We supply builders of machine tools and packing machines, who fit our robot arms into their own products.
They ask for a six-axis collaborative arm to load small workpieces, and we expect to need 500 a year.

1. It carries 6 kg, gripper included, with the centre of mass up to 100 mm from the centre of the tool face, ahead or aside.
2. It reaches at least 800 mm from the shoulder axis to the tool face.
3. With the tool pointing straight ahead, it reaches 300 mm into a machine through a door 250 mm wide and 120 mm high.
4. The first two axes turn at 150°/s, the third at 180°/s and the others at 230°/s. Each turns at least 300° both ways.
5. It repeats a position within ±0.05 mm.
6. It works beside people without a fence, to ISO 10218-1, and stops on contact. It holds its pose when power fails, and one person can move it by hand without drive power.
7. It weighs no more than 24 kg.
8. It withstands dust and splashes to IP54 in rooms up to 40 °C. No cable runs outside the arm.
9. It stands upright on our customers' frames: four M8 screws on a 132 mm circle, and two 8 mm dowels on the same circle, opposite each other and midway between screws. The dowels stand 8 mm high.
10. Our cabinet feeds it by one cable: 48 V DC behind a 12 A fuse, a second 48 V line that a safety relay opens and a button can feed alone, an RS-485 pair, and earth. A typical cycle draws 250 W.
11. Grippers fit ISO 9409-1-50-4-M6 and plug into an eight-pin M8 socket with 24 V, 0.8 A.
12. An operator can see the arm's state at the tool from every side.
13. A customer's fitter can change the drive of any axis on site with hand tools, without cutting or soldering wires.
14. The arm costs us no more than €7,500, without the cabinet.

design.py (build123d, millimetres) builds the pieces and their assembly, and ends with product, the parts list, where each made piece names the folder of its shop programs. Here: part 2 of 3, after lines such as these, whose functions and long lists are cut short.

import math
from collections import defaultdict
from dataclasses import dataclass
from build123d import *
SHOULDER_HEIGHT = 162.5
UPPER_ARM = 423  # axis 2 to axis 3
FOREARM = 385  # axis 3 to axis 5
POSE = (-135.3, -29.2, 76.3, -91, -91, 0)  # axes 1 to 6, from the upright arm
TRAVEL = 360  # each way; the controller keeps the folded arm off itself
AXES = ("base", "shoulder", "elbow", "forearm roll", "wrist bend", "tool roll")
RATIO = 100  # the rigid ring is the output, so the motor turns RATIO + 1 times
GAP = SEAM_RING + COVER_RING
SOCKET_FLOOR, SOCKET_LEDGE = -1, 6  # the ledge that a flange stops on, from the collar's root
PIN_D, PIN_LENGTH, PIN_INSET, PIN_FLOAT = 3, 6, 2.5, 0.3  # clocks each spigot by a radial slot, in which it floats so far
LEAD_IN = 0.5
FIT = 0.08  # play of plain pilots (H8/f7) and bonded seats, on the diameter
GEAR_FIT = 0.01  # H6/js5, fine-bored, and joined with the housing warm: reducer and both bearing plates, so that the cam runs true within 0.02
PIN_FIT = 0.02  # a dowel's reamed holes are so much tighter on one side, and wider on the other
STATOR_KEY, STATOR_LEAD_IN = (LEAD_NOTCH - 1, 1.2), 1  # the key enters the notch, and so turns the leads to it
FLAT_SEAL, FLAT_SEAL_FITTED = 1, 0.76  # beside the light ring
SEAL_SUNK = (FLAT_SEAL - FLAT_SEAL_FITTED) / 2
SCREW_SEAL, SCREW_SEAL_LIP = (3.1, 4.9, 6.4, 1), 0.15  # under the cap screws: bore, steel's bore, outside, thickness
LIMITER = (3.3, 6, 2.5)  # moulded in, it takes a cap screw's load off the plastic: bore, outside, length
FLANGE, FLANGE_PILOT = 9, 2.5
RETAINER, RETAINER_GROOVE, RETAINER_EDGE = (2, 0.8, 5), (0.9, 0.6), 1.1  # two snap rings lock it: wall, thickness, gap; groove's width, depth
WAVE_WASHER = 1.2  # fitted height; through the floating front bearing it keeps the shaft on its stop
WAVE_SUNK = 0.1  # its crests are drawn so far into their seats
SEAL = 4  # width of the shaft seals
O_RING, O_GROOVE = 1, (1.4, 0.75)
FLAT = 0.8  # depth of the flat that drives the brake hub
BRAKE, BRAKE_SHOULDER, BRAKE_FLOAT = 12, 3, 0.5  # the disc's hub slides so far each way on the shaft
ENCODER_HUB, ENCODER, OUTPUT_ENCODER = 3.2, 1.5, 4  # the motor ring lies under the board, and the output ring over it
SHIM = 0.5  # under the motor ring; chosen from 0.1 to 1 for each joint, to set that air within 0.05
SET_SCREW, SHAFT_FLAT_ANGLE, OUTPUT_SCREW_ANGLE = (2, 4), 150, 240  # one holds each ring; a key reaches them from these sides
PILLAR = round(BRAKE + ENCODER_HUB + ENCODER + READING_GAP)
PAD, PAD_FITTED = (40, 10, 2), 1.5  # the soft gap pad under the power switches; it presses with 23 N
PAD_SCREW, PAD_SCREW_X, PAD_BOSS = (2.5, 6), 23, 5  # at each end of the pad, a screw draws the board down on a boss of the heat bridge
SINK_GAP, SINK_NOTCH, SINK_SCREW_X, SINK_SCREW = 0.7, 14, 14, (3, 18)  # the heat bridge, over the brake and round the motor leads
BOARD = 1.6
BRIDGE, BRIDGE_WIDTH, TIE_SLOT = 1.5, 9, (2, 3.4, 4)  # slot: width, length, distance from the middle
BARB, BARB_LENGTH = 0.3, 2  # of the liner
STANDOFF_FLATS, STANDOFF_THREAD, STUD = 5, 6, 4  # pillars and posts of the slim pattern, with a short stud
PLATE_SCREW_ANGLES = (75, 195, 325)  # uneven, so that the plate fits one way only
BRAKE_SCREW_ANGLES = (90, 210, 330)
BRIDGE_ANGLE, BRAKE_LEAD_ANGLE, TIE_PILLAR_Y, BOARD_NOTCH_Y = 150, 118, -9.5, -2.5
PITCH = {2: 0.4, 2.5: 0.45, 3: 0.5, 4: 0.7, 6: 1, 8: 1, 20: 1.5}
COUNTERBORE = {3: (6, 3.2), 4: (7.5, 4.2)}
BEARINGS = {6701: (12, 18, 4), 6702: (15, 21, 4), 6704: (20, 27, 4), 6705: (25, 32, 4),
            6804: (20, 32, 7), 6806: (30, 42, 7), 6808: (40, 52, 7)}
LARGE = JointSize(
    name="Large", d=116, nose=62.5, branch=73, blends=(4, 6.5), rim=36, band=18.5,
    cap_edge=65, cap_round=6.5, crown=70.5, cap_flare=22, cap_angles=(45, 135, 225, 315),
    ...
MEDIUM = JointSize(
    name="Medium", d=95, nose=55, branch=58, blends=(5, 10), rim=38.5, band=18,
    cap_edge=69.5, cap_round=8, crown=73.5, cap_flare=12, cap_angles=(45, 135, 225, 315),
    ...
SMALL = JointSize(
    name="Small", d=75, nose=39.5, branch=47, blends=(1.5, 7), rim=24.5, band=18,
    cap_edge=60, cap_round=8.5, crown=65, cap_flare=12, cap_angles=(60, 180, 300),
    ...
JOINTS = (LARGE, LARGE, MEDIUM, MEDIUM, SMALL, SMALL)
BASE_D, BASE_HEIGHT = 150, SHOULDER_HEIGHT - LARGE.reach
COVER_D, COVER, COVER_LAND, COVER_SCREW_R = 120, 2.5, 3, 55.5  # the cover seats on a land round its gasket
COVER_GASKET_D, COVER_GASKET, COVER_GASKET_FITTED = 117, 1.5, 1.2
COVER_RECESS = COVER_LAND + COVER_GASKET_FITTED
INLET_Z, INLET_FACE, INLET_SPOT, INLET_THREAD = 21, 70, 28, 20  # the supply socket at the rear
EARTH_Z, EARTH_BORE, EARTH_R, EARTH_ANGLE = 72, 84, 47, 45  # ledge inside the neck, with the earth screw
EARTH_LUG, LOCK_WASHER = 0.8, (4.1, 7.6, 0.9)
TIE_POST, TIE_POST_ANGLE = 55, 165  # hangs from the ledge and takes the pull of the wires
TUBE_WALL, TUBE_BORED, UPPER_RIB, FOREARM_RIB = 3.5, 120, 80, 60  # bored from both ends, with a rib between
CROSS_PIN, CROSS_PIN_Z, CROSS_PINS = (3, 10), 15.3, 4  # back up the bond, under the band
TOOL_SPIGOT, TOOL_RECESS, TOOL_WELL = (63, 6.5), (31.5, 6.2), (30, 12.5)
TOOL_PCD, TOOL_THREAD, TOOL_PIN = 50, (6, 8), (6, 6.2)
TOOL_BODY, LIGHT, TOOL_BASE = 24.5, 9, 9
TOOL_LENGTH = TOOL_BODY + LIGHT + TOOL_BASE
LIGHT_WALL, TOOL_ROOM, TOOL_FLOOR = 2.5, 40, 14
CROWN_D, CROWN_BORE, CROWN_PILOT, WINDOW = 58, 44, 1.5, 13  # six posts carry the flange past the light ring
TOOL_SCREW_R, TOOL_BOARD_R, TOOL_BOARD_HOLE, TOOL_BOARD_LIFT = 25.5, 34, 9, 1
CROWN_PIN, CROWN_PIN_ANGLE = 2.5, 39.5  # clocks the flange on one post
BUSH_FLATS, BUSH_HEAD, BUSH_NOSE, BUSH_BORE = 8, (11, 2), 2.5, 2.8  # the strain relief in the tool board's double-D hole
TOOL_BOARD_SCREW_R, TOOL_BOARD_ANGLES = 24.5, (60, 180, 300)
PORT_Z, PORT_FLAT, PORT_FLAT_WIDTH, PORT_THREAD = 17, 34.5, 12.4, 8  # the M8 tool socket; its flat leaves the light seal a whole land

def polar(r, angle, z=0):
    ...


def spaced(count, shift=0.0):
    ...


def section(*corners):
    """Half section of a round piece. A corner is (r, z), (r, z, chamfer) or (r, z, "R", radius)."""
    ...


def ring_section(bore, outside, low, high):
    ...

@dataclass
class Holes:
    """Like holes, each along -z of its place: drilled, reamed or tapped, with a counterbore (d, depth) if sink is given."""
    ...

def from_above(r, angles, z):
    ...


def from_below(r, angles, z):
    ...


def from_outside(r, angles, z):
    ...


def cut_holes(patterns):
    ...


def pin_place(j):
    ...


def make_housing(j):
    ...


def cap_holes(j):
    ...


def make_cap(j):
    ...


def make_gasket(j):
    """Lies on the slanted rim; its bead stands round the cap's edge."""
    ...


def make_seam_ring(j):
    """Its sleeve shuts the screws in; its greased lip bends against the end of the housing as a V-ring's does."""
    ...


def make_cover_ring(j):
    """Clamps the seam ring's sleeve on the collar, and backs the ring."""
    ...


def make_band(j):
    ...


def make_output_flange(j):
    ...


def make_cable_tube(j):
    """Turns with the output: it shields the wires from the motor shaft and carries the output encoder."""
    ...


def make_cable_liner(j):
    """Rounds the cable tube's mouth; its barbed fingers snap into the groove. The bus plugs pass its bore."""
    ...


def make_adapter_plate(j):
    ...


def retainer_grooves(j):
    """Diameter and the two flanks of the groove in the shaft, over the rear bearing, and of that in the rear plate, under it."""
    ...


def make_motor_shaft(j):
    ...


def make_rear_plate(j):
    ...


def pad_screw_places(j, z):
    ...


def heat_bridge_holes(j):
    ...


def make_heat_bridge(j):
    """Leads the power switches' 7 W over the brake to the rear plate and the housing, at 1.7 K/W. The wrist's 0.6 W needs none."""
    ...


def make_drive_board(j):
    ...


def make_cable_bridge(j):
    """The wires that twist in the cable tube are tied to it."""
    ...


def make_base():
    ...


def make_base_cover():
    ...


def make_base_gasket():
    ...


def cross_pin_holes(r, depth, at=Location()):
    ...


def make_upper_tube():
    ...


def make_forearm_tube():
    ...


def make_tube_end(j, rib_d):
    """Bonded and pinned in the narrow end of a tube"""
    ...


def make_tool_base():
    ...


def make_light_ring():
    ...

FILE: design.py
def make_light_seal():
    with BuildPart() as seal:
        revolve(ring_section(SMALL.d - 2 * LIGHT_WALL, SMALL.d, 0, FLAT_SEAL), Axis.Z)
    return seal.part


def tool_flange_section():
    (spigot, step), (recess, sunk), (well, deep) = TOOL_SPIGOT, TOOL_RECESS, TOOL_WELL
    lip, seat = SMALL.r - LIGHT_WALL - 0.05, TOOL_BODY - CROWN_PILOT
    return section((0, deep), (well / 2, deep), (well / 2, sunk), (recess / 2, sunk), (recess / 2, 0, LEAD_IN),
                   (spigot / 2 - 0.01, 0, 1), (spigot / 2 - 0.01, step), (SMALL.r, step, 1.5), (SMALL.r, TOOL_BODY),
                   (lip, TOOL_BODY), (lip, TOOL_BODY + 1, 0.3), (CROWN_D / 2, TOOL_BODY + 1, 0.3), (CROWN_D / 2, seat),
                   (TOOL_ROOM / 2, seat), (TOOL_ROOM / 2, TOOL_FLOOR), (0, TOOL_FLOOR))


def tool_flange_holes():
    return [Holes(from_below(TOOL_PCD / 2, spaced(4, 0.5), 0), *TOOL_THREAD, "tap"),
            Holes(from_below(TOOL_PCD / 2, [180], 0), *TOOL_PIN, "ream"),
            Holes(from_above(TOOL_SCREW_R, spaced(6, 0.5), TOOL_BODY - CROWN_PILOT), 3, 6, "tap"),
            Holes(from_above(TOOL_SCREW_R, [CROWN_PIN_ANGLE], TOOL_BODY - CROWN_PILOT), CROWN_PIN + PIN_FIT, PIN_LENGTH / 2 + 0.3, "ream"),
            Holes(from_outside(PORT_FLAT, [180], PORT_Z), PORT_THREAD, 6, "tap"),
            Holes(from_outside(PORT_FLAT - 8, [180], PORT_Z), 5.5, PORT_FLAT - 7 - TOOL_ROOM / 2, through=True)]


def make_tool_flange():
    with BuildPart() as flange:
        revolve(tool_flange_section(), Axis.Z)
        with Locations((-PORT_FLAT, 0, PORT_Z)):
            Box(10, SMALL.d, PORT_FLAT_WIDTH, align=(Align.MAX, Align.CENTER, Align.CENTER), mode=Mode.SUBTRACT)
        cut_holes(tool_flange_holes())
        for h in tool_flange_holes()[:2]:  # the mouths in the face are chamfered
            with Locations(*h.places):
                Cone(0, h.d / 2 + LEAD_IN, h.d / 2 + LEAD_IN, align=(Align.CENTER, Align.CENTER, Align.MAX), mode=Mode.SUBTRACT)
    return flange.part


def bush_hole():
    with BuildSketch() as hole:
        Circle(TOOL_BOARD_HOLE / 2)
        Rectangle(BUSH_FLATS, TOOL_BOARD_HOLE + 1, mode=Mode.INTERSECT)
    return hole.sketch


def tool_board_outline():
    """Six arms carry the lamps out between the posts."""
    hole = bush_hole()
    with BuildSketch() as outline:
        Circle(CROWN_BORE / 2 - 0.7)
        with PolarLocations(TOOL_BOARD_R - 10, 6):
            Rectangle(20, WINDOW - 3)
        fillet(outline.vertices().filter_by(lambda v: abs(v.Y) > 0.1), 1)
        add(hole, mode=Mode.SUBTRACT)
    return outline.sketch


def make_tool_board():
    with BuildPart() as board:
        extrude(tool_board_outline(), amount=BOARD)
        cut_holes([Holes(from_above(TOOL_BOARD_SCREW_R, TOOL_BOARD_ANGLES, BOARD), 2.7, BOARD)])
    return board.part


# ---- Bought units, the reducer, stator and rotor in their joint's coordinates
def roller_track(j):
    """Radius and height of the crossed rollers' centres, and half their diagonal."""
    return j.ring_d / 2 - 0.5, j.z_rollers + j.roller_h / 2, j.roller_h / 5


def make_roller_outer_ring(j):
    r, z, half = roller_track(j)
    with BuildPart() as ring:
        revolve(section((r + 0.5, j.z_rollers), ((j.gear_d - GEAR_FIT) / 2, j.z_rollers, 0.3), ((j.gear_d - GEAR_FIT) / 2, j.z_hat), (r + 0.5, j.z_hat),
                        (r + 0.5, z + half - 0.45), (r + half + 0.05, z), (r + 0.5, z - half + 0.45)), Axis.Z)
        cut_holes([Holes(from_above(j.gear_pcd / 2, spaced(j.count, 0.5), j.z_hat), j.gear_screw[0] + 0.5, j.roller_h)])
    return ring.part


def make_flexspline(j):
    r, (wide, deep), groove = j.spline_d / 2, O_GROOVE, j.gear_pcd / 2 - 4
    with BuildPart() as hat:
        revolve(section((r - 0.6, j.z_wave), (r, j.z_wave), (r, j.z_adapter - 1.2), (groove - 1, j.z_adapter - 1.2), (groove - 1, j.z_hat),
                        ((j.gear_d - GEAR_FIT) / 2, j.z_hat), ((j.gear_d - GEAR_FIT) / 2, j.z_adapter, 0.3), (groove - 0.6, j.z_adapter),
                        (groove - 0.6, j.z_adapter - 0.6), (r - 0.6, j.z_adapter - 0.6)), Axis.Z)
        revolve(ring_section(2 * groove, 2 * (groove + wide), j.z_adapter - deep, j.z_adapter), Axis.Z, mode=Mode.SUBTRACT)
        cut_holes([Holes(from_above(j.gear_pcd / 2, spaced(j.count, 0.5), j.z_adapter), j.gear_screw[0] + 0.5, j.hat_h)])
    return hat.part


def rigid_ring_threads(j):
    return Holes(from_below(j.ring_pcd / 2, spaced(j.count, 0.5), j.z_output), j.ring_screw[0], 8)


def make_rigid_ring(j):
    """The toothed ring, with the inner ring and rollers of the output bearing."""
    r, z, half = roller_track(j)
    teeth, (wide, deep) = j.spline_d / 2 + 0.05, O_GROOVE
    with BuildPart() as ring:
        revolve(section((j.pilot / 2, j.z_output), (j.ring_d / 2, j.z_output, 0.3), (j.ring_d / 2, j.z_rollers - 0.5),
                        (r, j.z_rollers - 0.5), (r, z - half), (r + half, z), (r, z + half),
                        (r, j.z_hat - 0.6), (teeth + 1, j.z_hat - 0.6), (teeth + 1, j.z_wave + j.wave_h),
                        (teeth, j.z_wave + j.wave_h), (teeth, j.z_wave - 0.5), (j.pilot / 2, j.z_wave - 0.5)), Axis.Z)
        revolve(ring_section(0, j.pilot + 2 * wide, j.z_output, j.z_output + deep), Axis.Z, mode=Mode.SUBTRACT)
        cut_holes([rigid_ring_threads(j)])
    return ring.part


def make_wave_generator(j):
    """The cam with its flexible ball bearing."""
    d, top = j.spline_d - 1.3, j.z_wave + j.wave_h
    with BuildPart() as cam:
        revolve(ring_section(j.cam_d, d, j.z_wave, top), Axis.Z)
        for z in (j.z_wave, top - 1):
            revolve(ring_section(0.8 * d, 0.95 * d, z, z + 1), Axis.Z, mode=Mode.SUBTRACT)
    return cam.part


def make_stator(j):
    key = math.degrees(2 * STATOR_KEY[0] / j.motor_d)
    with BuildPart() as stator:
        with BuildSketch(Plane.XY.offset(j.z_stator)):
            Circle(j.motor_d / 2)
            Circle(j.stator_bore / 2, mode=Mode.SUBTRACT)
            with PolarLocations(j.stator_bore / 2, 18):
                Rectangle(2.4, 1.2, mode=Mode.SUBTRACT)
        extrude(amount=j.stack)
        revolve(Rot(0, 0, 270 - key / 2) * ring_section(j.motor_d - 2 * j.motor_rim, j.motor_d - 0.2, j.z_shoulder, j.z_shoulder + STATOR_KEY[1]), Axis.Z, key)
    return stator.part


def make_end_winding(j):
    inner, outer = j.stator_bore / 2 + 1.3, j.motor_d / 2 - j.motor_rim
    with BuildPart() as winding:
        revolve(section((inner, 0), (outer, 0), (outer, j.winding, 0.8), (inner, j.winding, 0.8)), Axis.Z)
        with Locations((0, 0, j.winding)):
            with PolarLocations((inner + outer) / 2, 18):
                Box(outer - inner + 2, 1, j.winding * 1.5, mode=Mode.SUBTRACT)
    return winding.part


def make_rotor(j):
    outer = j.stator_bore / 2 - 0.6
    with BuildPart() as rotor:
        with BuildSketch(Plane.XY.offset(j.z_stator - 2)):
            Circle(outer)
            Circle(j.rotor_bore / 2, mode=Mode.SUBTRACT)
            with PolarLocations(outer, 20):
                Rectangle(4, 0.5, mode=Mode.SUBTRACT)
        extrude(amount=j.stack + 4)
    return rotor.part


def make_brake_body(j):
    """Magnet, sprung armature and counter plate, on three sleeves."""
    bore, m = j.hub_d + 8, j.brake_screw[0]
    with BuildPart() as body:
        revolve(ring_section(bore, j.brake_d, 0, BRAKE - 4), Axis.Z)
        revolve(ring_section(j.brake_d - 2, j.brake_d, BRAKE - 5.8, BRAKE - 5.5), Axis.Z, mode=Mode.SUBTRACT)
        with Locations(*from_above(j.brake_pcd / 2, BRAKE_SCREW_ANGLES, BRAKE - 2.9)):
            Cylinder(m / 2 + 1.1, 2.2)
        revolve(ring_section(bore, j.brake_d, BRAKE - 1.8, BRAKE), Axis.Z)
        cut_holes([Holes(from_above(j.brake_pcd / 2, BRAKE_SCREW_ANGLES, BRAKE), m + 0.2, BRAKE)])
    return body.part


def hub_bore(j):
    with BuildSketch() as bore:
        Circle(j.hub_d / 2)
        with Locations((j.hub_d / 2 - FLAT + FIT / 2, 0)):
            Rectangle(5, j.hub_d, align=(Align.MIN, Align.CENTER), mode=Mode.SUBTRACT)
    return bore.sketch


def make_brake_disc(j):
    with BuildPart() as disc:
        revolve(ring_section(0, j.hub_d + 6, BRAKE_SHOULDER + BRAKE_FLOAT, BRAKE - BRAKE_FLOAT), Axis.Z)
        revolve(ring_section(0, j.brake_pcd - j.brake_screw[0] - 4, BRAKE - 3.8, BRAKE - 2), Axis.Z)
        extrude(hub_bore(j), amount=BRAKE, mode=Mode.SUBTRACT)
    return disc.part


def motor_ring_thread(j):
    """Its set screw bears on the shaft's flat."""
    return Holes(from_outside(j.encoder_d / 2, [0], -1.4), SET_SCREW[0], (j.encoder_d - j.hub_d) / 2 + 0.2)


def output_ring_thread(j):
    return Holes(from_outside(j.encoder_d / 2, [0], OUTPUT_ENCODER - 1.7), SET_SCREW[0], (j.encoder_d - j.tube_d) / 2 + 0.2)


def make_motor_encoder(j):
    """Seats on the shim at the shaft's end, with its tracks toward the board."""
    with BuildPart() as ring:
        revolve(ring_section(j.hub_d, j.encoder_d, -ENCODER_HUB, 0), Axis.Z)
        revolve(ring_section(2 * j.head_r - 7.4, j.encoder_d, 0, ENCODER), Axis.Z)
        revolve(ring_section(0, BEARINGS[j.inner][1] - 1, 0, 0.3), Axis.Z, mode=Mode.SUBTRACT)
        cut_holes([motor_ring_thread(j)])
    return ring.part


def make_output_encoder(j):
    """Set on a shim over its read head, with its tracks toward the board."""
    with BuildPart() as ring:
        revolve(section((j.tube_d / 2, 0, 0.3), (j.encoder_d / 2, 0), (j.encoder_d / 2, OUTPUT_ENCODER, 0.3), (j.tube_d / 2, OUTPUT_ENCODER)), Axis.Z)
        cut_holes([output_ring_thread(j)])
    return ring.part


def make_gap_pad():
    with BuildPart() as pad:
        Box(*PAD, align=(Align.CENTER, Align.MAX, Align.MIN))
    return pad.part


def make_cable_bush():
    """Folds round the wires, and grips them as it snaps into the board; drawn shut."""
    r, (head, high) = TOOL_BOARD_HOLE / 2, BUSH_HEAD
    with BuildPart() as bush:
        revolve(section((BUSH_BORE / 2, -high, "R", 1), (head / 2, -high, LEAD_IN), (head / 2, 0), (r - 0.05, 0), (r - 0.05, BOARD), (r + BARB, BOARD),
                        (r - 0.7, BOARD + BUSH_NOSE), (BUSH_BORE / 2, BOARD + BUSH_NOSE, "R", 1)), Axis.Z)
        with PolarLocations(BUSH_FLATS / 2 - 0.05, 2):
            Box(2, head, head, align=(Align.MIN, Align.CENTER, Align.MIN), mode=Mode.SUBTRACT)
    return bush.part


def raceway(number, play=0.0):
    bore, outside, width = BEARINGS[number]
    r = (2 * bore + outside) / 6 + play
    return [(r, 0), (r, 0.3 * width), (r - 0.15 * width, width / 2, "R", 0.25 * width), (r, 0.7 * width), (r, width)]


def make_bearing_inner(number):
    bore, outside, width = BEARINGS[number]
    with BuildPart() as ring:
        revolve(section((bore / 2, 0, 0.3), *raceway(number), (bore / 2, width, 0.3)), Axis.Z)
    return ring.part


def make_bearing_outer(number):
    """With its balls and shields."""
    bore, outside, width = BEARINGS[number]
    with BuildPart() as ring:
        revolve(section(*raceway(number, 0.03), (outside / 2, width, 0.3), (outside / 2, 0, 0.3)), Axis.Z)
        for z in (0, width - 0.3):
            revolve(ring_section(0, (bore + 2 * outside) / 3, z, z + 0.3), Axis.Z, mode=Mode.SUBTRACT)
    return ring.part


def make_washer(bore, outside, height):
    with BuildPart() as washer:
        revolve(ring_section(bore, outside, 0, height), Axis.Z)
    return washer.part


def make_snap_ring(bore):
    wall, thickness, gap = RETAINER
    with BuildPart() as ring:
        revolve(ring_section(bore, bore + 2 * wall, 0, thickness), Axis.Z)
        Box(bore, gap, thickness, align=(Align.MIN, Align.CENTER, Align.MIN), mode=Mode.SUBTRACT)
    return ring.part


def make_wave_washer(j):
    """Narrow, so that it bears on the outer ring alone."""
    bore, outside, _ = BEARINGS[j.front]
    rise = (WAVE_WASHER + 2 * WAVE_SUNK - j.wave_sheet) / 2
    rims = [Edge.make_spline([polar(d / 2, a, rise * (1 + math.cos(math.radians(j.waves * a)))) for a in spaced(8 * j.waves)], periodic=True)
            for d in ((bore + outside) / 2, outside - 0.4)]
    with BuildPart() as washer:
        extrude(Face.make_surface_from_curves(*rims), amount=j.wave_sheet, dir=(0, 0, 1))
    return washer.part


def make_screw_seal_lip():
    bore, web, _, height = SCREW_SEAL
    side = [(bore / 2, 0.3), (bore / 2 + 0.3, -SCREW_SEAL_LIP), (bore / 2 + 0.6, -SCREW_SEAL_LIP), (web / 2, 0)]
    with BuildPart() as lip:
        revolve(section(*side, *((r, height - z) for r, z in reversed(side))), Axis.Z)
    return lip.part


def make_shaft_seal(shaft, outside):
    """As fitted; it is sold 0.2 over its bore, with its lip 1 under its shaft"""
    a, b = shaft / 2, outside / 2
    with BuildPart() as seal:
        revolve(section((a + 0.6, 0), (b, 0, 0.3), (b, SEAL, 0.3), (b - 0.9, SEAL), (b - 0.9, 1), (a + 1.4, 1),
                        (a + 0.8, SEAL - 0.6), (a, SEAL - 0.6), (a, SEAL - 1.2)), Axis.Z)
    return seal.part


def make_o_ring(bore):
    with BuildPart() as ring:
        Torus((bore + O_RING) / 2, O_RING / 2)
    return ring.part


def make_screw(standard, m, length):
    head, key = {2: (3.8, 1.5), 2.5: (4.5, 2), 3: (5.5, 2.5), 4: (7, 3)}[m]
    outline, key = {"ISO4762": ([(m / 2, 0), (head / 2, 0), (head / 2, m, m / 12), (0, m)], key),
                    "ISO7380": ([(m / 2, 0), (0.95 * m, 0), (0.95 * m, 0.12 * m), (0.65 * m, 0.55 * m, "R", 0.4 * m), (0, 0.55 * m)], 2),
                    "ISO10642": ([(m / 2, -0.62 * m), (1.12 * m, 0), (0, 0)], 2)}[standard]
    with BuildPart() as screw:
        revolve(section((0, -length), (m / 2, -length, 0.12 * m), *outline), Axis.Z)
        with BuildSketch(Plane.XY.offset(outline[-1][1])):
            RegularPolygon(key / 2, 6, major_radius=False)
        extrude(amount=-0.4 * m, mode=Mode.SUBTRACT)
    return screw.part


def make_set_screw():
    m, length = SET_SCREW
    with BuildPart() as screw:
        revolve(section((0, -length), (m / 2, -length, 0.4), (m / 2, 0, 0.15), (0, 0)), Axis.Z)
        with BuildSketch():
            RegularPolygon(0.45, 6, major_radius=False)
        extrude(amount=-1.5, mode=Mode.SUBTRACT)
    return screw.part


def make_pin(d):
    with BuildPart() as pin:
        revolve(section((0, 0), (d / 2, 0, d / 10), (d / 2, PIN_LENGTH, d / 10), (0, PIN_LENGTH)), Axis.Z)
    return pin.part


def make_spring_pin():
    """As driven in; it is sold 0.4 larger"""
    d, length = CROSS_PIN
    with BuildPart() as pin:
        revolve(section((0.3 * d, 0), (d / 2, 0, 0.3), (d / 2, -length, 0.3), (0.3 * d, -length)), Axis.Z)
        Box(d, 0.3, length, align=(Align.MIN, Align.CENTER, Align.MAX), mode=Mode.SUBTRACT)
    return pin.part


def make_standoff(m, length, stud):
    with BuildPart() as standoff:
        with BuildSketch():
            RegularPolygon(STANDOFF_FLATS / 2, 6, major_radius=False)
        extrude(amount=length)
        Cylinder(m / 2, stud, align=(Align.CENTER, Align.CENTER, Align.MAX))
        cut_holes([Holes([Pos(0, 0, length)], m, STANDOFF_THREAD)])
    return standoff.part


def make_supply_socket():
    """Six-pole panel socket with an M20 x 1.5 tail; the cabinet's cable plugs in here"""
    with BuildPart() as socket:
        with BuildSketch():
            RegularPolygon(11, 6, major_radius=False)
        extrude(amount=8)
        revolve(ring_section(0, INLET_SPOT - 2, 0, 2), Axis.Z)
        revolve(ring_section(0, INLET_THREAD + 2 * O_GROOVE[0], 0, O_GROOVE[1]), Axis.Z, mode=Mode.SUBTRACT)
        revolve(section((0, -12), (INLET_THREAD / 2, -12, 1), (INLET_THREAD / 2, 16, LEAD_IN), (8, 16), (8, 9), (0, 9)), Axis.Z)
        with Locations(*from_above(4.5, spaced(6), 11)):
            Cylinder(0.8, 6)
    return socket.part


def make_tool_socket():
    """M8 eight-pole socket to IEC 61076-2-104, with its sealing cap on."""
    with BuildPart() as socket:
        revolve(section((0, -4.5), (PORT_THREAD / 2, -4.5, LEAD_IN), (PORT_THREAD / 2, 0), (5.9, 0), (5.9, 1.8, LEAD_IN), (4.2, 1.8), (4.2, 2.4),
                        (4.8, 2.4), (4.8, 9.5, "R", 1.5), (0, 9.5)), Axis.Z)
        revolve(ring_section(PORT_THREAD, PORT_THREAD + 2 * O_GROOVE[0], 0, O_GROOVE[1]), Axis.Z, mode=Mode.SUBTRACT)
    return socket.part


# ---- Frames of the six housings, and of the sockets that their outputs turn
def housing_frames():
    q = POSE
    first = Pos(0, 0, SHOULDER_HEIGHT) * Rot(0, 0, q[0])
    second = first * LARGE.branch_socket * Pos(0, 0, LARGE.reach) * Rot(0, 0, 180 + q[1])
    third = second * Pos(UPPER_ARM, 0, 0) * Rot(0, 0, 180)
    fourth = third * Pos(0, 0, -MEDIUM.reach) * Rot(0, 0, 180 + q[2]) * MEDIUM.branch_socket.inverse()
    fifth = fourth * Pos(0, 0, SMALL.branch - FOREARM) * Rot(0, 0, q[3]) * SMALL.branch_socket.inverse()
    sixth = fifth * Pos(0, 0, -SMALL.reach) * Rot(0, 0, 180 + q[4]) * SMALL.branch_socket.inverse()
    return first, second, third, fourth, fifth, sixth


FRAMES = housing_frames()
BRANCHES = [frame * j.branch_socket for frame, j in zip(FRAMES, JOINTS)]
SOCKETS = [Pos(0, 0, BASE_HEIGHT), BRANCHES[0], BRANCHES[3], FRAMES[3] * Pos(0, 0, -MEDIUM.reach) * Rot(0, 0, POSE[3]),
           BRANCHES[5], FRAMES[5] * Pos(0, 0, -SMALL.reach) * Rot(0, 0, POSE[5])]
TOOL = SOCKETS[5] * Pos(0, 0, -TOOL_LENGTH)
LINKS = ("foot", "column", "upper arm", "elbow block", "forearm", "wrist block", "tool end")
HOUSED_IN = [LINKS[k] for k in (1, 2, 2, 3, 4, 5)]  # the link that carries each joint's housing
TURNS = [LINKS[k] for k in (0, 1, 3, 4, 5, 6)]  # and the link on its output
FLIP = Rot(180, 0, 0)

WHITE, BLUE, LIT = "#e6e6e6", "#14237d", "#cfe9ff"
WROUGHT = "aluminium 6061-T6"

# ---- The parts list, filled as the arm is put together
shapes, pieces, places, bodies, joins = {}, {}, defaultdict(list), {link: [] for link in LINKS}, []


def point(frame, *xyz):
    return [round(v, 4) for v in (frame * Pos(*xyz)).position]


def way(frame, *xyz):
    return [round(v, 7) for v in (frame * Pos(*xyz)).position - frame.position]


def made(name, make, material, finish, *sizes):
    if name not in pieces:
        shapes[name], pieces[name] = make(*sizes), {"folder": name.lower().replace(" ", "_"), "material": material, "finish": finish}
    return name


def bought(name, make, sold_as, *sizes, density=None, threads=(), **words):
    """Density in g/cm3, of the unit's outside."""
    if name not in pieces:
        shapes[name], pieces[name] = make(*sizes), {"bought": sold_as, **words}
        if density:
            pieces[name]["grams"] = round(shapes[name].volume * density / 1000, 2)
        if threads:
            pieces[name]["threads"] = [{"male": male, "d": d, "pitch": PITCH[d], "from": point(at, 0, 0, 0), "to": point(at, 0, 0, -depth)}
                                       for male, d, at, depth in threads]
    return name


def put(piece, place, body):
    places[piece].append(place)
    copy = f"{piece}-{len(places[piece])}"
    bodies.setdefault(body, []).append(copy)
    return copy


def step(copies, frame, side, travel):
    """A step of the order: the copies come along the frame's z, from that side."""
    return {"put": [copies] if isinstance(copies, str) else list(copies), "from": way(frame, 0, 0, side), "travel": travel}


def screws(size, frame, spots, body, standard="ISO4762"):
    """Grade 12.9, or stainless where they lie outside. For the aluminium's sake M4 is drawn to 3.3 N m (5 kN) and M3 to 1.4 N m (2.8 kN).
    All go in with threadlocker, but for the earth screw and the cap screws (0.5 N m, dry: it would craze the caps)."""
    m, length = size
    kind = {"ISO4762": "Socket screw", "ISO7380": "Button screw", "ISO10642": "Countersunk screw"}[standard]
    finish = "blackened steel" if standard == "ISO4762" else "stainless steel"
    piece = bought(f"{kind} M{m}x{length}", make_screw, f"{standard} M{m}x{length}", standard, m, length, finish=finish)
    return [put(piece, frame * spot, body) for spot in spots]


def standoffs(name, m, length, stud, frame, spots, body, metal="brass"):
    density, finish = {"brass": (8.4, "brass"), "free-cutting steel": (7.8, "zinc steel")}[metal]
    sold_as = f"male-female hexagon standoff M{m} x {length} + {stud}, {STANDOFF_FLATS} across flats, {metal}"
    piece = bought(f"{name} M{m}x{length}", make_standoff, sold_as, m, length, stud, density=density, material=metal, finish=finish,
                   threads=[(True, m, Pos(), stud), (False, m, Pos(0, 0, length), STANDOFF_THREAD)])
    return [put(piece, frame * spot, body) for spot in spots]


def o_ring(bore, place, body):
    """In a groove that opens on z = 0 of the place."""
    return put(bought(f"O-ring {bore}x{O_RING}", make_o_ring, f"ORING {bore}x{O_RING}", bore), place * Pos(0, 0, O_GROOVE[1] / 2), body)


def bearing(number, place, inner_body, outer_body):
    sold_as = "deep groove ball bearing {}-2Z, {} x {} x {}".format(number, *BEARINGS[number])
    words = dict(material="bearing steel", finish="bright steel")
    return [put(bought(f"Bearing {number} inner ring", make_bearing_inner, sold_as, number, density=7.8, **words), place, inner_body),
            put(bought(f"Bearing {number} outer ring", make_bearing_outer, sold_as, number, density=4.5, **words), place, outer_body)]

def joint_module(n):
    """Places the pieces of joint n. Gives its copies by their job, and the steps that build it on the bench."""
    j, frame, fixed, turned, motor = JOINTS[n], FRAMES[n], HOUSED_IN[n], TURNS[n], f"{AXES[n]} rotor"
    output, spun = SOCKETS[n] * Pos(0, 0, j.reach), frame * Rot(0, 0, SHAFT_FLAT_ANGLE)
    reducer = f"strain wave reducer, high-torque hat type {j.gear} on crossed rollers, {RATIO} to 1, {j.rated} N m mean, {j.peak} N m peak"
    torquer = f"frameless torque motor {j.motor_d} x {j.stack}, bore {j.rotor_bore}, {j.motor_torque} N m, wound for {j.motor_rpm} rpm at 48 V"
    brake = f"spring-applied brake {j.brake_torque} N m, 48 V 6 W, bore {j.hub_d}, {j.brake_d} x {BRAKE}"

    def own(name, make, material, finish, z=0, on=frame, body=fixed):
        return put(made(f"{j.name} {name}", make, material, finish, j), on * Pos(0, 0, z), body)

    def unit(name, make, sold_as, on=frame, body=fixed, z=0, sizes=(j,), density=7.8, material="alloy steel", finish="bright steel", **words):
        piece = bought(f"{j.name} {name}", make, sold_as, *sizes, density=density, material=material, finish=finish, **words)
        return put(piece, on * Pos(0, 0, z), body)

    def seal(name, shaft, outside, on, body):
        return unit(name, make_shaft_seal, f"rotary shaft seal {shaft} x {outside} x {SEAL}, NBR", on, body, sizes=(shaft, outside),
                    density=2, material="rubber NBR", finish="black rubber")

    def retainer(seat, d, bore, z, body):
        sold_as = "snap ring (circlip without lugs) for {} {}, {} x {}".format(seat, d, *RETAINER)
        return unit(f"{seat} circlip", make_snap_ring, sold_as, body=body, z=z, sizes=(bore,),
                    material="spring steel", finish="blackened steel", flexible=True)

    def encoder_ring(name, make, bore, thread, seat_r, on, body):
        sold_as = f"nonius encoder ring {j.encoder_d} for {j.head}, 32/31 pole pairs, on a set-screw hub, bore {bore}"
        ring = unit(name, make, sold_as, on, body, density=6, material="steel hub with two magnetic tracks", finish="blackened steel",
                    threads=[(False, thread.d, thread.places[0], thread.depth)])
        m, length = SET_SCREW
        screw = bought("Set screw", make_set_screw, f"hexagon socket set screw M{m} x {length}, flat point, ISO 4026", density=7.8,
                       material="alloy steel", finish="blackened steel", threads=[(True, m, Pos(), length)])
        return ring, put(screw, on * thread.places[0] * Pos(0, 0, seat_r + length - j.encoder_d / 2), body), on * thread.places[0]

    housing = own("housing", make_housing, "aluminium A356", f"{WHITE} paint")  # A356-T6, for its threads and screw seats
    stator = unit("stator", make_stator, torquer, density=5, material="laminated silicon steel", finish="steel")
    windings = [unit("end winding", make_end_winding, torquer, frame * end, density=8.9, material="copper, potted", finish="copper")
                for end in (Pos(0, 0, j.z_stator) * FLIP, Pos(0, 0, j.z_shoulder))]
    plate = own("rear plate", make_rear_plate, WROUGHT, "aluminium", j.z_plate)
    plate_screws = screws(j.plate_screw, frame, from_above(j.plate_screw_r, PLATE_SCREW_ANGLES, j.z_brake), fixed)
    spring = f"wave spring washer for bearing {j.front}, {j.wave_sheet} thick, free height {j.wave_free}, {j.preload} N at {WAVE_WASHER}"
    washer = unit("wave washer", make_wave_washer, spring, z=j.z_front - WAVE_WASHER - WAVE_SUNK, material="spring steel", flexible=True)

    shaft = own("motor shaft", make_motor_shaft, "alloy steel 42CrMo4", "bright steel", on=spun, body=motor)
    rotor = unit("rotor", make_rotor, torquer, body=motor, density=7.5, material="steel ring with neodymium magnets", finish="nickel")
    front = bearing(j.front, frame * Pos(0, 0, j.z_front), motor, fixed)
    rear = bearing(j.rear, frame * Pos(0, 0, j.z_rear), motor, fixed)
    (shaft_groove, *_), (bore_groove, *_) = retainer_grooves(j)
    shaft_clip = retainer("shaft", BEARINGS[j.rear][0], shaft_groove, j.z_lip, motor)
    bore_clip = retainer("bore", BEARINGS[j.rear][1], bore_groove - 2 * RETAINER[0], j.z_rear - RETAINER[1], fixed)
    shim = unit("encoder shim", make_washer, "shim ring {} x {} x {}, steel, DIN 988".format(*j.shim, SHIM), body=motor, z=j.z_shim,
                sizes=(*j.shim, SHIM), material="steel")
    inner = bearing(j.inner, frame * Pos(0, 0, j.z_shim - BEARINGS[j.inner][2]), turned, motor)
    adapter = own("adapter plate", make_adapter_plate, WROUGHT, "aluminium", j.z_seat)
    motor_seal = seal("motor seal", BEARINGS[j.front][0], j.front_seal, frame * Pos(0, 0, j.z_front - WAVE_WASHER - 1) * FLIP, fixed)

    hat_ring = o_ring(j.gear_pcd - 8, frame * Pos(0, 0, j.z_adapter) * FLIP, fixed)
    flexspline = unit("flexspline", make_flexspline, reducer)
    outer_ring = unit("crossed roller ring", make_roller_outer_ring, reducer, finish="grey steel")
    tapped = rigid_ring_threads(j)
    rigid_ring = unit("rigid ring", make_rigid_ring, reducer, output, turned, threads=[(False, tapped.d, p, tapped.depth) for p in tapped.places])
    cam = unit("wave generator", make_wave_generator, reducer, body=motor)
    gear_screws = screws(j.gear_screw, frame, from_below(j.gear_pcd / 2, spaced(j.count, 0.5), j.z_rollers), fixed)

    flange = own("output flange", make_output_flange, "aluminium 7075-T6", "aluminium", on=SOCKETS[n], body=turned)
    tube = own("cable tube", make_cable_tube, WROUGHT, "aluminium", SOCKET_FLOOR, SOCKETS[n], turned)
    nose_seal = seal("output seal", j.nose_d, j.nose_seal, output * Pos(0, 0, j.z_output + FLANGE_PILOT - SEAL), turned)
    flange_ring = o_ring(j.pilot, output * Pos(0, 0, j.z_output), turned)
    sunk = SOCKET_FLOOR + COUNTERBORE[j.ring_screw[0]][1]
    flange_screws = screws(j.ring_screw, SOCKETS[n], from_below(j.ring_pcd / 2, spaced(j.count, 0.5), sunk), turned)

    brake_body = unit("brake body", make_brake_body, brake, z=j.z_brake, density=7, finish="zinc steel")
    brake_disc = unit("brake disc", make_brake_disc, brake, spun, motor, z=j.z_brake, density=4, finish="blackened steel")
    brake_screws = screws(j.brake_screw, frame, from_above(j.brake_pcd / 2, BRAKE_SCREW_ANGLES, j.z_brake + BRAKE), fixed)
    fast_ring, *fast_screw = encoder_ring("motor encoder ring", make_motor_encoder, j.hub_d, motor_ring_thread(j), j.hub_d / 2 - FLAT,
                                          spun * Pos(0, 0, j.z_encoder), motor)
    slow_ring, *slow_screw = encoder_ring("output encoder ring", make_output_encoder, j.tube_d, output_ring_thread(j), j.tube_d / 2 - 0.01,
                                          frame * Rot(0, 0, OUTPUT_SCREW_ANGLE) * Pos(0, 0, j.z_output_ring), turned)
    cooling, clamping = [], []
    if j.sink_y:
        sink, holes = own("heat bridge", make_heat_bridge, WROUGHT, "aluminium", j.z_brake), heat_bridge_holes(j)[0]
        sink_screws = screws(SINK_SCREW, frame * Pos(0, 0, j.z_brake - holes.sink[1]), holes.places, fixed)
        pad = put(bought("Gap pad", make_gap_pad, "soft thermal gap pad {} x {} x {}, 5 W/mK, 60 kPa at 25%, insulating, self-adhesive".format(*PAD), density=3,
                         material="silicone", finish="grey rubber"), frame * Pos(0, -j.sink_y, j.z_board - PAD_FITTED), fixed)
        joins.append([pad, sink, "glue"])
        cooling = [step(sink, frame, 1, 60), step(sink_screws, frame, 1, 60), step(pad, frame, 1, 40)]
        clamping = [step(screws(PAD_SCREW, frame, pad_screw_places(j, j.z_board + BOARD), fixed), frame, 1, 40)]
    pillars = standoffs("Board pillar", j.pillar_m, PILLAR, STUD, frame, from_above(j.pillar_r, j.pillar_angles, j.z_brake), fixed)
    board = own("drive board", make_drive_board, "FR4", "green", j.z_board)
    spacers = standoffs("Bridge spacer", j.pillar_m, j.spacer, 6, frame, from_above(j.pillar_r, j.pillar_angles, j.z_board + BOARD), fixed)
    liner = own("cable liner", make_cable_liner, "acetal (POM)", "white plastic", j.z_tube_end, body=turned)
    bridge = own("cable bridge", make_cable_bridge, "aluminium 5052-H32", "aluminium", j.z_bridge,
                 frame * Pos(polar(j.pillar_r / 2, BRIDGE_ANGLE)) * Rot(0, 0, BRIDGE_ANGLE - 90))
    bridge_screws = screws((j.pillar_m, 6), frame, from_above(j.pillar_r, j.pillar_angles[:2], j.z_bridge + BRIDGE), fixed)

    joins.extend([[stator, housing, "glue"], [rotor, shaft, "glue"],
                  [front[0], shaft, "press"], [rear[0], shaft, "press"], [inner[1], shaft, "press"], [cam, shaft, "press"],
                  [shaft_clip, shaft, "snap"], [bore_clip, plate, "snap"], [motor_seal, adapter, "press"], [nose_seal, flange, "press"],
                  [tube, flange, "press"], [liner, tube, "snap"]])
    name = AXES[n]
    # The shaft is pressed into the rear bearing on a guide, while a sleeve backs the inner ring through the plate's lip.
    steps = [
        {"put": [housing]}, step([stator, *windings], frame, -1, 90),
        {"group": f"{name} rear plate", "steps": [{"put": [plate]}, step(rear, frame, -1, 15), step(bore_clip, frame, -1, 10)]},
        step(f"@{name} rear plate", frame, 1, 70), step(plate_screws, frame, 1, 70),
        {"group": f"{name} shaft", "steps": [{"put": [shaft]}, step(rotor, frame, 1, 60), step(front, frame, -1, 50), step(inner, frame, 1, 15)]},
        step(f"@{name} shaft", frame, -1, 110), step(shaft_clip, frame, 1, 60),
        {"group": f"{name} adapter", "steps": [{"put": [adapter]}, step(motor_seal, frame, -1, 10), step(washer, frame, 1, 15)]},
        step(f"@{name} adapter", frame, -1, 50),
        step(hat_ring, frame, -1, 50), step([flexspline, outer_ring, rigid_ring, cam], frame, -1, 50), step(gear_screws, frame, -1, 60),
        {"group": f"{name} output", "steps": [{"put": [flange]}, step(tube, frame, -1, 120), step(nose_seal, frame, 1, 120),
                                              step(flange_ring, frame, 1, 120)]},
        step(f"@{name} output", frame, -1, 120), step(flange_screws, frame, -1, 25),
        step([brake_body, brake_disc], frame, 1, 60), step(brake_screws, frame, 1, 60),
        step(shim, frame, 1, 50), step(fast_ring, frame, 1, 50), step(*fast_screw, 1, 8),
        *cooling, step(pillars, frame, 1, 60), step(board, frame, 1, 40), *clamping, step(slow_ring, frame, 1, 40), step(*slow_screw, 1, 15),
        step(spacers, frame, 1, 40), step(liner, frame, 1, 40),
        step(bridge, frame, 1, 20), step(bridge_screws, frame, 1, 20)]
    return dict(group={"group": f"{name} joint", "steps": steps}, housing=housing, stator=stator, winding=windings[1], rotor=rotor, cam=cam,
                flexspline=flexspline, rigid_ring=rigid_ring, brake=brake_body, board=board, bridge=bridge, tie_post=spacers[2])


def dowel(j, socket, owner, body):
    pin = put(bought("Dowel pin", make_pin, f"ISO2338 {PIN_D}x{PIN_LENGTH}", PIN_D), socket * pin_place(j) * Pos(0, 0, -PIN_LENGTH / 2), body)
    joins.append([pin, owner, "press"])
    return step(pin, socket, 1, 20)


def radial_screws(j, socket, body):
    spots = from_outside(j.seat_r, j.radial_angles, GAP / 2)
    return [step(screw, socket * spot, 1, 25) for screw, spot in zip(screws(j.radial_screw, socket, spots, body), spots)]


def stretched(j, name, make, material, colour, place, body):
    return {"put": [put(made(f"{j.name} {name}", make, material, f"{colour} plastic", j), place, body)], "in_place": "opened"}


def closing(n):
    """Posts, gasket, cap and seam rings of joint n."""
    j, frame, body = JOINTS[n], FRAMES[n], HOUSED_IN[n]
    posts = standoffs("Cap post", 3, j.post, STUD, frame, from_above(j.post_r, j.cap_angles, j.z_brake), body, "free-cutting steel")
    gasket = put(made(f"{j.name} cap gasket", make_gasket, "silicone", f"{WHITE} plastic", j), frame, body)
    cap = put(made(f"{j.name} cap", make_cap, "PC-ABS", f"{WHITE} plastic", j), frame, body)
    seal = "bonded seal M3, {0} x {2} x {3}, nitrile".format(*SCREW_SEAL)
    ring = bought("Bonded seal ring", make_washer, seal, *SCREW_SEAL[1:], density=7.9, material="stainless steel", finish="stainless steel")
    lip = bought("Bonded seal lip", make_screw_seal_lip, seal, density=1.2, material="rubber NBR", finish="black rubber")
    limiter = bought("Compression limiter", make_washer, "knurled mould-in compression limiter M3, {} x {} x {}".format(*LIMITER), *LIMITER,
                     density=8.4, material="brass", finish="brass")
    seats = cap_holes(j)[0].places
    limiters = [put(limiter, frame * seat * Pos(0, 0, -LIMITER[2]), body) for seat in seats]
    joins.extend([cap, copy, "overmould"] for copy in limiters)
    return [step(posts, frame, 1, 60), step(gasket, frame, 1, 70),
            {"group": f"{AXES[n]} cap", "steps": [{"put": [cap]}, step(limiters, frame, 1, 30)]}, step(f"@{AXES[n]} cap", frame, 1, 70),
            *(step([put(piece, frame * seat, body) for piece in (ring, lip)], frame, 1, 20) for seat in seats),
            step(screws((3, 8), frame * Pos(0, 0, SCREW_SEAL[3]), seats, body, "ISO7380"), frame, 1, 20),
            stretched(j, "seam ring", make_seam_ring, "rubber NBR", BLUE, SOCKETS[n], TURNS[n]),
            stretched(j, "cover ring", make_cover_ring, "silicone", WHITE, SOCKETS[n], TURNS[n])]


def base_steps():
    """The steps that open the order, and those that close the base from below."""
    body = LINKS[0]
    base = put(made("Base", make_base, WROUGHT, "polished aluminium"), Pos(), body)
    inlet = from_outside(INLET_FACE, [90], INLET_Z)[0]
    socket = put(bought("Supply socket", make_supply_socket, "circular panel socket M20, 6 poles, 60 V 16 A, IP67", density=4,
                        material="brass", finish="nickel", threads=[(True, INLET_THREAD, Pos(), 12)]), inlet, body)
    lug = from_below(EARTH_R, [EARTH_ANGLE], EARTH_Z - EARTH_LUG)[0]
    lock = put(bought("Lock washer", make_washer, "spring lock washer M4, DIN 127 B, {} x {} x {}".format(*LOCK_WASHER), *LOCK_WASHER,
                      density=7.8, material="spring steel", finish="zinc steel"), lug, body)
    earth = screws((4, 8), lug, [Pos(0, 0, LOCK_WASHER[2])], body)
    post = standoffs("Tie post", 3, TIE_POST, 6, Pos(), from_below(EARTH_R, [TIE_POST_ANGLE], EARTH_Z), body, "free-cutting steel")
    under = Pos(0, 0, COVER_RECESS) * FLIP
    gasket = put(made("Base gasket", make_base_gasket, "rubber NBR", "black rubber"), under, body)
    cover = put(made("Base cover", make_base_cover, "aluminium 5052-H32", "aluminium"), under * Pos(0, 0, COVER_GASKET_FITTED), body)
    fixing = screws((3, 8), under, from_above(COVER_SCREW_R, spaced(6), COVER_GASKET_FITTED + COVER), body, "ISO10642")
    return ([{"put": [base]}, step(o_ring(INLET_THREAD, inlet, body), inlet, 1, 25), step(socket, inlet, 1, 25),
             step(lock, under, 1, 90), step(earth + post, under, 1, 90), dowel(LARGE, SOCKETS[0], base, body)],
            [step(gasket, under, 1, 10), step(cover, under, 1, 10), step(fixing, under, 1, 15)])


def tube_steps(name, make, place, j, rib_d, far_socket, body):
    tube = put(made(f"{name} tube", make, WROUGHT, "satin aluminium"), place, body)
    end = put(made(f"{name} tube end", make_tube_end, WROUGHT, "aluminium", j, rib_d), far_socket, body)
    piece = bought("Spring pin", make_spring_pin, "slotted spring pin ISO 8752 {} x {}, heavy duty, 6.32 kN".format(*CROSS_PIN), density=7.8,
                   material="spring steel", finish="blackened steel", flexible=True)
    spots = cross_pin_holes(j.collar / 2 - 0.2, 0, far_socket).places
    pins = [put(piece, spot, body) for spot in spots]
    joins.extend([[end, tube, "glue"], *([pin, end, "press"] for pin in pins)])
    return [{"put": [tube]}, step(end, far_socket, -1, 40), *(step(pin, spot, 1, 15) for pin, spot in zip(pins, spots))]


def tool_steps():
    body, socket = LINKS[6], SOCKETS[5]
    base = put(made("Tool base", make_tool_base, WROUGHT, "polished aluminium"), socket, body)
    face = socket * Pos(0, 0, -TOOL_BASE) * FLIP
    spacer = bought("Board washer", make_washer, "nylon spacer washer 2.7 x 6 x 1", 2.7, 6, TOOL_BOARD_LIFT, density=1.14,
                    material="nylon", finish="white plastic")
    washers = [put(spacer, face * spot, body) for spot in from_above(TOOL_BOARD_SCREW_R, TOOL_BOARD_ANGLES, 0)]
    board = put(made("Tool board", make_tool_board, "FR4", "green"), face * Pos(0, 0, TOOL_BOARD_LIFT), body)
    board_screws = screws((2.5, 8), face, from_above(TOOL_BOARD_SCREW_R, TOOL_BOARD_ANGLES, TOOL_BOARD_LIFT + BOARD), body)
    light = put(made("Light ring", make_light_ring, "PC", f"{LIT} plastic"), TOOL * Pos(0, 0, TOOL_BODY + FLAT_SEAL_FITTED), body)
    seals = [put(made("Light seal", make_light_seal, "silicone", f"{LIT} plastic"), TOOL * Pos(0, 0, TOOL_BODY + z), body)
             for z in (-SEAL_SUNK, LIGHT - FLAT_SEAL + SEAL_SUNK)]
    flange = put(made("Tool flange", make_tool_flange, WROUGHT, "polished aluminium"), TOOL, body)
    side = TOOL * from_outside(PORT_FLAT, [180], PORT_Z)[0]
    port = put(bought("Tool socket", make_tool_socket, "panel socket M8, 8 poles, 30 V 1.5 A, with leads and sealing cap", density=6,
                      material="brass", finish="nickel", threads=[(True, PORT_THREAD, Pos(), 4.5)]), side, body)
    fixing = screws((3, 20), socket, from_above(TOOL_SCREW_R, spaced(6, 0.5), SOCKET_FLOOR - COUNTERBORE[3][1]), body)
    pin = put(bought("Flange pin", make_pin, f"ISO2338 {CROWN_PIN}x{PIN_LENGTH}", CROWN_PIN),
              TOOL * Pos(polar(TOOL_SCREW_R, CROWN_PIN_ANGLE, TOOL_BODY - CROWN_PILOT - PIN_LENGTH / 2)), body)
    relief = f"split strain relief bushing for a {TOOL_BOARD_HOLE} x {BUSH_FLATS} double-D hole, panel {BOARD}, cable 3"
    bush = put(bought("Cable bush", make_cable_bush, relief, density=1.14, material="nylon", finish="black plastic"), face * Pos(0, 0, TOOL_BOARD_LIFT), body)
    joins.extend([[pin, base, "press"], [bush, board, "snap"]])
    return [{"put": [base]}, dowel(SMALL, socket, base, body), step(pin, face, 1, 20),
            step(washers, face, 1, 20), step(board, face, 1, 20), step(board_screws, face, 1, 25), step(bush, face, -1, 30),
            {"group": "tool flange", "steps": [{"put": [flange]}, step(o_ring(PORT_THREAD, side, body), side, 1, 15), step(port, side, 1, 15),
                                               *(step(ring, TOOL, 1, 10) for ring in (seals[0], light, seals[1]))]},
            step("@tool flange", face, 1, 30), step(fixing, socket, 1, 40)]


def build_arm():
    """Places every copy, from the base out. Gives the six joint modules and the order of assembly."""
    order, base_closing = base_steps()
    modules = [joint_module(n) for n in range(6)]
    for n, module in enumerate(modules):
        module["group"]["steps"].append(dowel(JOINTS[n], BRANCHES[n], module["housing"], HOUSED_IN[n]))
    upper = tube_steps("Upper", make_upper_tube, BRANCHES[1], MEDIUM, UPPER_RIB, BRANCHES[2], LINKS[2])
    fore = tube_steps("Forearm", make_forearm_tube, SOCKETS[3], SMALL, FOREARM_RIB, BRANCHES[4], LINKS[4])
    fore.append(dowel(MEDIUM, SOCKETS[3], "Forearm tube-1", LINKS[4]))
    chain = [(modules[0]["group"], LARGE, SOCKETS[0], 1, 0), (modules[1]["group"], LARGE, SOCKETS[1], 1, 1),
             ({"group": "upper tube", "steps": upper}, LARGE, BRANCHES[1], 1, 2), (modules[2]["group"], MEDIUM, BRANCHES[2], -1, 2),
             (modules[3]["group"], MEDIUM, SOCKETS[2], -1, 3), ({"group": "forearm tube", "steps": fore}, MEDIUM, SOCKETS[3], -1, 4),
             (modules[4]["group"], SMALL, BRANCHES[4], -1, 4), (modules[5]["group"], SMALL, SOCKETS[4], -1, 5),
             ({"group": "tool head", "steps": tool_steps()}, SMALL, SOCKETS[5], -1, 6)]
    for group, j, socket, side, link in chain:
        order += [group, step("@" + group["group"], socket, side, 30), *radial_screws(j, socket, LINKS[link])]
    for n in range(6):
        order += closing(n)
    order += [stretched(JOINTS[n], "band", make_band, "silicone", BLUE, BRANCHES[n], HOUSED_IN[n]) for n in (1, 2, 4)]
    return modules, order + base_closing


def axis_joints(n):
    at, axis = point(FRAMES[n], 0, 0, JOINTS[n].z_rollers), way(FRAMES[n], 0, 0, 1)
    rotor = f"{AXES[n]} rotor"
    return [{"name": AXES[n], "type": "hinge", "on": LINKS[n], "moves": LINKS[n + 1], "at": at, "axis": axis,
             "range": [-TRAVEL - POSE[n], TRAVEL - POSE[n]]},
            {"name": rotor, "type": "hinge", "on": HOUSED_IN[n], "moves": rotor, "at": at, "axis": axis}]


def move(seconds, *angles):
    return {"move": {axis: round(angle - drawn, 1) for axis, angle, drawn in zip(AXES, angles, POSE)}, "seconds": seconds}


def copies(piece):
    return [place * shapes[piece] for place in places[piece]]


# ---- Wiring
# Each section of the bus: number and size of the wires of each supply pole, the pole's r.m.s. amps in the hardest cycle, and the free length
# that takes up a joint's turn or runs through a tube. Only fine, loose wires pass a joint: AWG20, 22 and 24 bear 2550, 2990 and 3440 degrees a metre.
BUS_SECTIONS = ((2, "AWG20", 12, 260), (2, "AWG20", 10, 237), (1, "AWG16", 8, 420), (2, "AWG20", 6, 208),
                (2, "AWG20", 4.2, 530), (1, "AWG22", 2.4, 228), (1, "AWG24", 0.6, 186))
WRIST_COIL = ((11, 100, 0), (13, 180, -1), (12, 260, -4), (7, 330, -8))  # under the wrist caps: radius, angle and height from the bridge's tie
SAFE_AMPS = 0.14  # of one joint's brake and gate supply
# Free lengths in a joint: leads of motor, thermistor and brake; power and signal plug to the bridge; the same to the post
LEADS = {"Large": (80, 65, 50, (23, 32), (33, 51)), "Medium": (75, 55, 50, (19, 30), (33, 50)), "Small": (75, 60, 45, (17, 25), (32, 50))}
INLET_LEAD, EARTH_LEAD, BUSH_LEAD, TOOL_LEAD = 70, 95, 47, 78
BUS_KEYED = "each is tied within reach of its own socket alone, on opposite sides of the board"


@dataclass
class BusSide:
    """One end of a bus section: its plugs, each with the run to the hold; the pins of +48V, GND, SAFE, A and B; the way on from the hold."""
    plugs: dict
    hold: dict
    way_on: list
    pins: tuple = (("power", 2), ("power", 1), ("signal", 1), ("signal", 2), ("signal", 3))


def unit_leads(n, module):
    """The leads of motor, thermistor and brake come up outside the board and loop over to their plugs."""
    j, frame = JOINTS[n], FRAMES[n]
    riser, lengths = j.board_r + 2.3, LEADS[j.name]
    exit_at = lambda x, pitch: {"on": module["winding"], "by": "lead", "at": point(frame, x, j.motor_rim - j.motor_d / 2, j.z_shoulder + 2.6),
                                "out": way(frame, 0, -1, 0), "row": way(frame, 1, 0, 0), "pitch": pitch}
    motor = {"name": f"Motor {n + 1}", "after": module["board"],
             "wires": [*([f"PHASE_{phase}", f"motor.{pin}", f"drive.{pin}", f"{j.phase_wire} PTFE {colour}", j.amps]
                         for pin, phase, colour in ((1, "U", "red"), (2, "V", "white"), (3, "W", "black"))),
                       *([net, f"thermistor.{pin}", f"input.{pin}", "AWG28 PTFE blue", 0.01] for pin, net in ((1, "WINDING_HEAT"), (2, "GND")))],
             "ends": {"motor": exit_at(-1, 2.1), "drive": {"board": module["board"], "ref": "J3", "fitted_in_place": True},
                      "thermistor": exit_at(3.3, 0.8), "input": {"board": module["board"], "ref": "J7"}},
             "runs": [["motor", lengths[0], point(frame, -1, -riser, j.z_brake), point(frame, -3, -riser, j.z_board),
                       point(frame, -8, 1 - riser, j.z_plug - 2), point(frame, -4, -(riser + j.motor_port) / 2, j.z_plug + 6), "drive"],
                      ["thermistor", lengths[1], point(frame, 3.3, -riser, j.z_brake), point(frame, 5, -riser, j.z_board),
                       point(frame, 8, 2 - riser, j.z_board + 12), "input"]]}
    radial = lambda r, height: point(frame, *polar(r, BRAKE_LEAD_ANGLE, height))
    brake = {"name": f"Brake {n + 1}", "after": module["board"],
             "wires": [["+48V_BRAKE", "coil.1", "drive.1", "AWG26 PTFE red", 0.13], ["BRAKE", "coil.2", "drive.2", "AWG26 PTFE black", 0.13]],
             "ends": {"coil": {"on": module["brake"], "by": "lead", "at": radial(j.brake_d / 2, j.z_brake + 3.5), "pitch": 1.2,
                               "out": way(frame, *polar(1, BRAKE_LEAD_ANGLE)), "row": way(frame, *polar(1, BRAKE_LEAD_ANGLE - 90))},
                      "drive": {"board": module["board"], "ref": "J4"}},
             "runs": [["coil", lengths[2], radial(riser, j.z_brake + 12), radial(riser, j.z_board + 10),
                       radial((riser + j.brake_port) / 2, j.z_board + 15), "drive"]]}
    return [motor, brake]


def bore_side(n, module):
    """From plugs J1 and J5 over the bridge and down the cable tube. The wrist's tubes are short, so there a coil shares the turn."""
    j, frame = JOINTS[n], FRAMES[n]
    radial = lambda r, z, turn=0: point(frame, *polar(r, BRIDGE_ANGLE + turn, z))
    tie = j.z_bridge + BRIDGE + j.bundle / 2
    coil = [radial(r, tie + z, turn) for r, turn, z in WRIST_COIL if j is SMALL]
    return BusSide({name: ({"board": module["board"], "ref": ref, "keyed": BUS_KEYED}, [length])
                    for name, ref, length in zip(("power", "signal"), ("J1", "J5"), LEADS[j.name][3])},
                   {"tie": module["bridge"], "at": radial(j.pillar_r / 2, tie), "along": way(frame, *polar(1, BRIDGE_ANGLE))},
                   [*coil, radial(0, j.z_tube_end), radial(0, j.z_output - FLANGE)])


def branch_side(n, module):
    """From plugs J2 and J6 down the post and the channel into the branch."""
    j, frame = JOINTS[n], FRAMES[n]
    x, y = j.motor_d / 2 + 5.5, TIE_PILLAR_Y + 2.6 + j.bundle / 2
    loops = (point(frame, (j.board_r + j.branch_port[0]) / 2, (y + j.branch_port[1]) / 2, j.z_plug + 6), point(frame, j.board_r - 3, 6, j.z_plug))
    return BusSide({name: ({"board": module["board"], "ref": ref, "keyed": BUS_KEYED}, [length, loop])
                    for name, ref, length, loop in zip(("power", "signal"), ("J2", "J6"), LEADS[j.name][4], loops)},
                   {"tie": module["tie_post"], "at": point(frame, j.board_r - 1.5, y, j.z_board + 9), "along": way(frame, 0, 0, 1)},
                   [point(frame, x, BOARD_NOTCH_Y, j.z_brake), point(frame, j.branch - 8, 0, 0)])


def bus_section(k, after, first, second):
    """A finished lead in a slack braid against chafing: its plugs pass the cable tube one behind the other.
    A pole's wires share its solder cup. The two data wires are twisted together from end to end, and have no jacket."""
    count, size, amps, free = BUS_SECTIONS[k]
    sides = {"near": first, "far": second}
    plugs = {f"{hold}_{name}": (hold, *plug) for hold, side in sides.items() for name, plug in side.plugs.items()}
    plus, ground, safe, a, b = (["{}_{}.{}".format(hold, *side.pins[i]) for hold, side in sides.items() if side.pins[i]] for i in range(5))
    poles = (("+48V_ONWARD>+48V" if k and JOINTS[k - 1].fuse else "+48V", plus, "red"), ("GND", ground, "black"))
    wires = [[net, *pins, f"{size} PTFE flex {colour}", round(amps / count, 2)] for net, pins, colour in poles for _ in range(count)]
    wires += [[net, *pins, f"AWG28 PTFE flex twisted {colour}", 0.06] for net, pins, colour in (("BUS_A", a, "white"), ("BUS_B", b, "yellow"))]
    if k < len(JOINTS):
        wires.append(["SAFE", *safe, "AWG26 PTFE flex orange", round(SAFE_AMPS * (len(JOINTS) - k), 2)])
    return {"name": f"Bus {k + 1}", "after": after, "ends": {name: end for name, (_, end, _) in plugs.items()},
            "holds": {hold: side.hold for hold, side in sides.items()}, "wires": wires,
            "runs": [{"via": ["near", free, *first.way_on, *second.way_on[::-1], "far"], "cover": "braid"},
                     *([name, *run, hold] for name, (hold, _, run) in plugs.items())]}
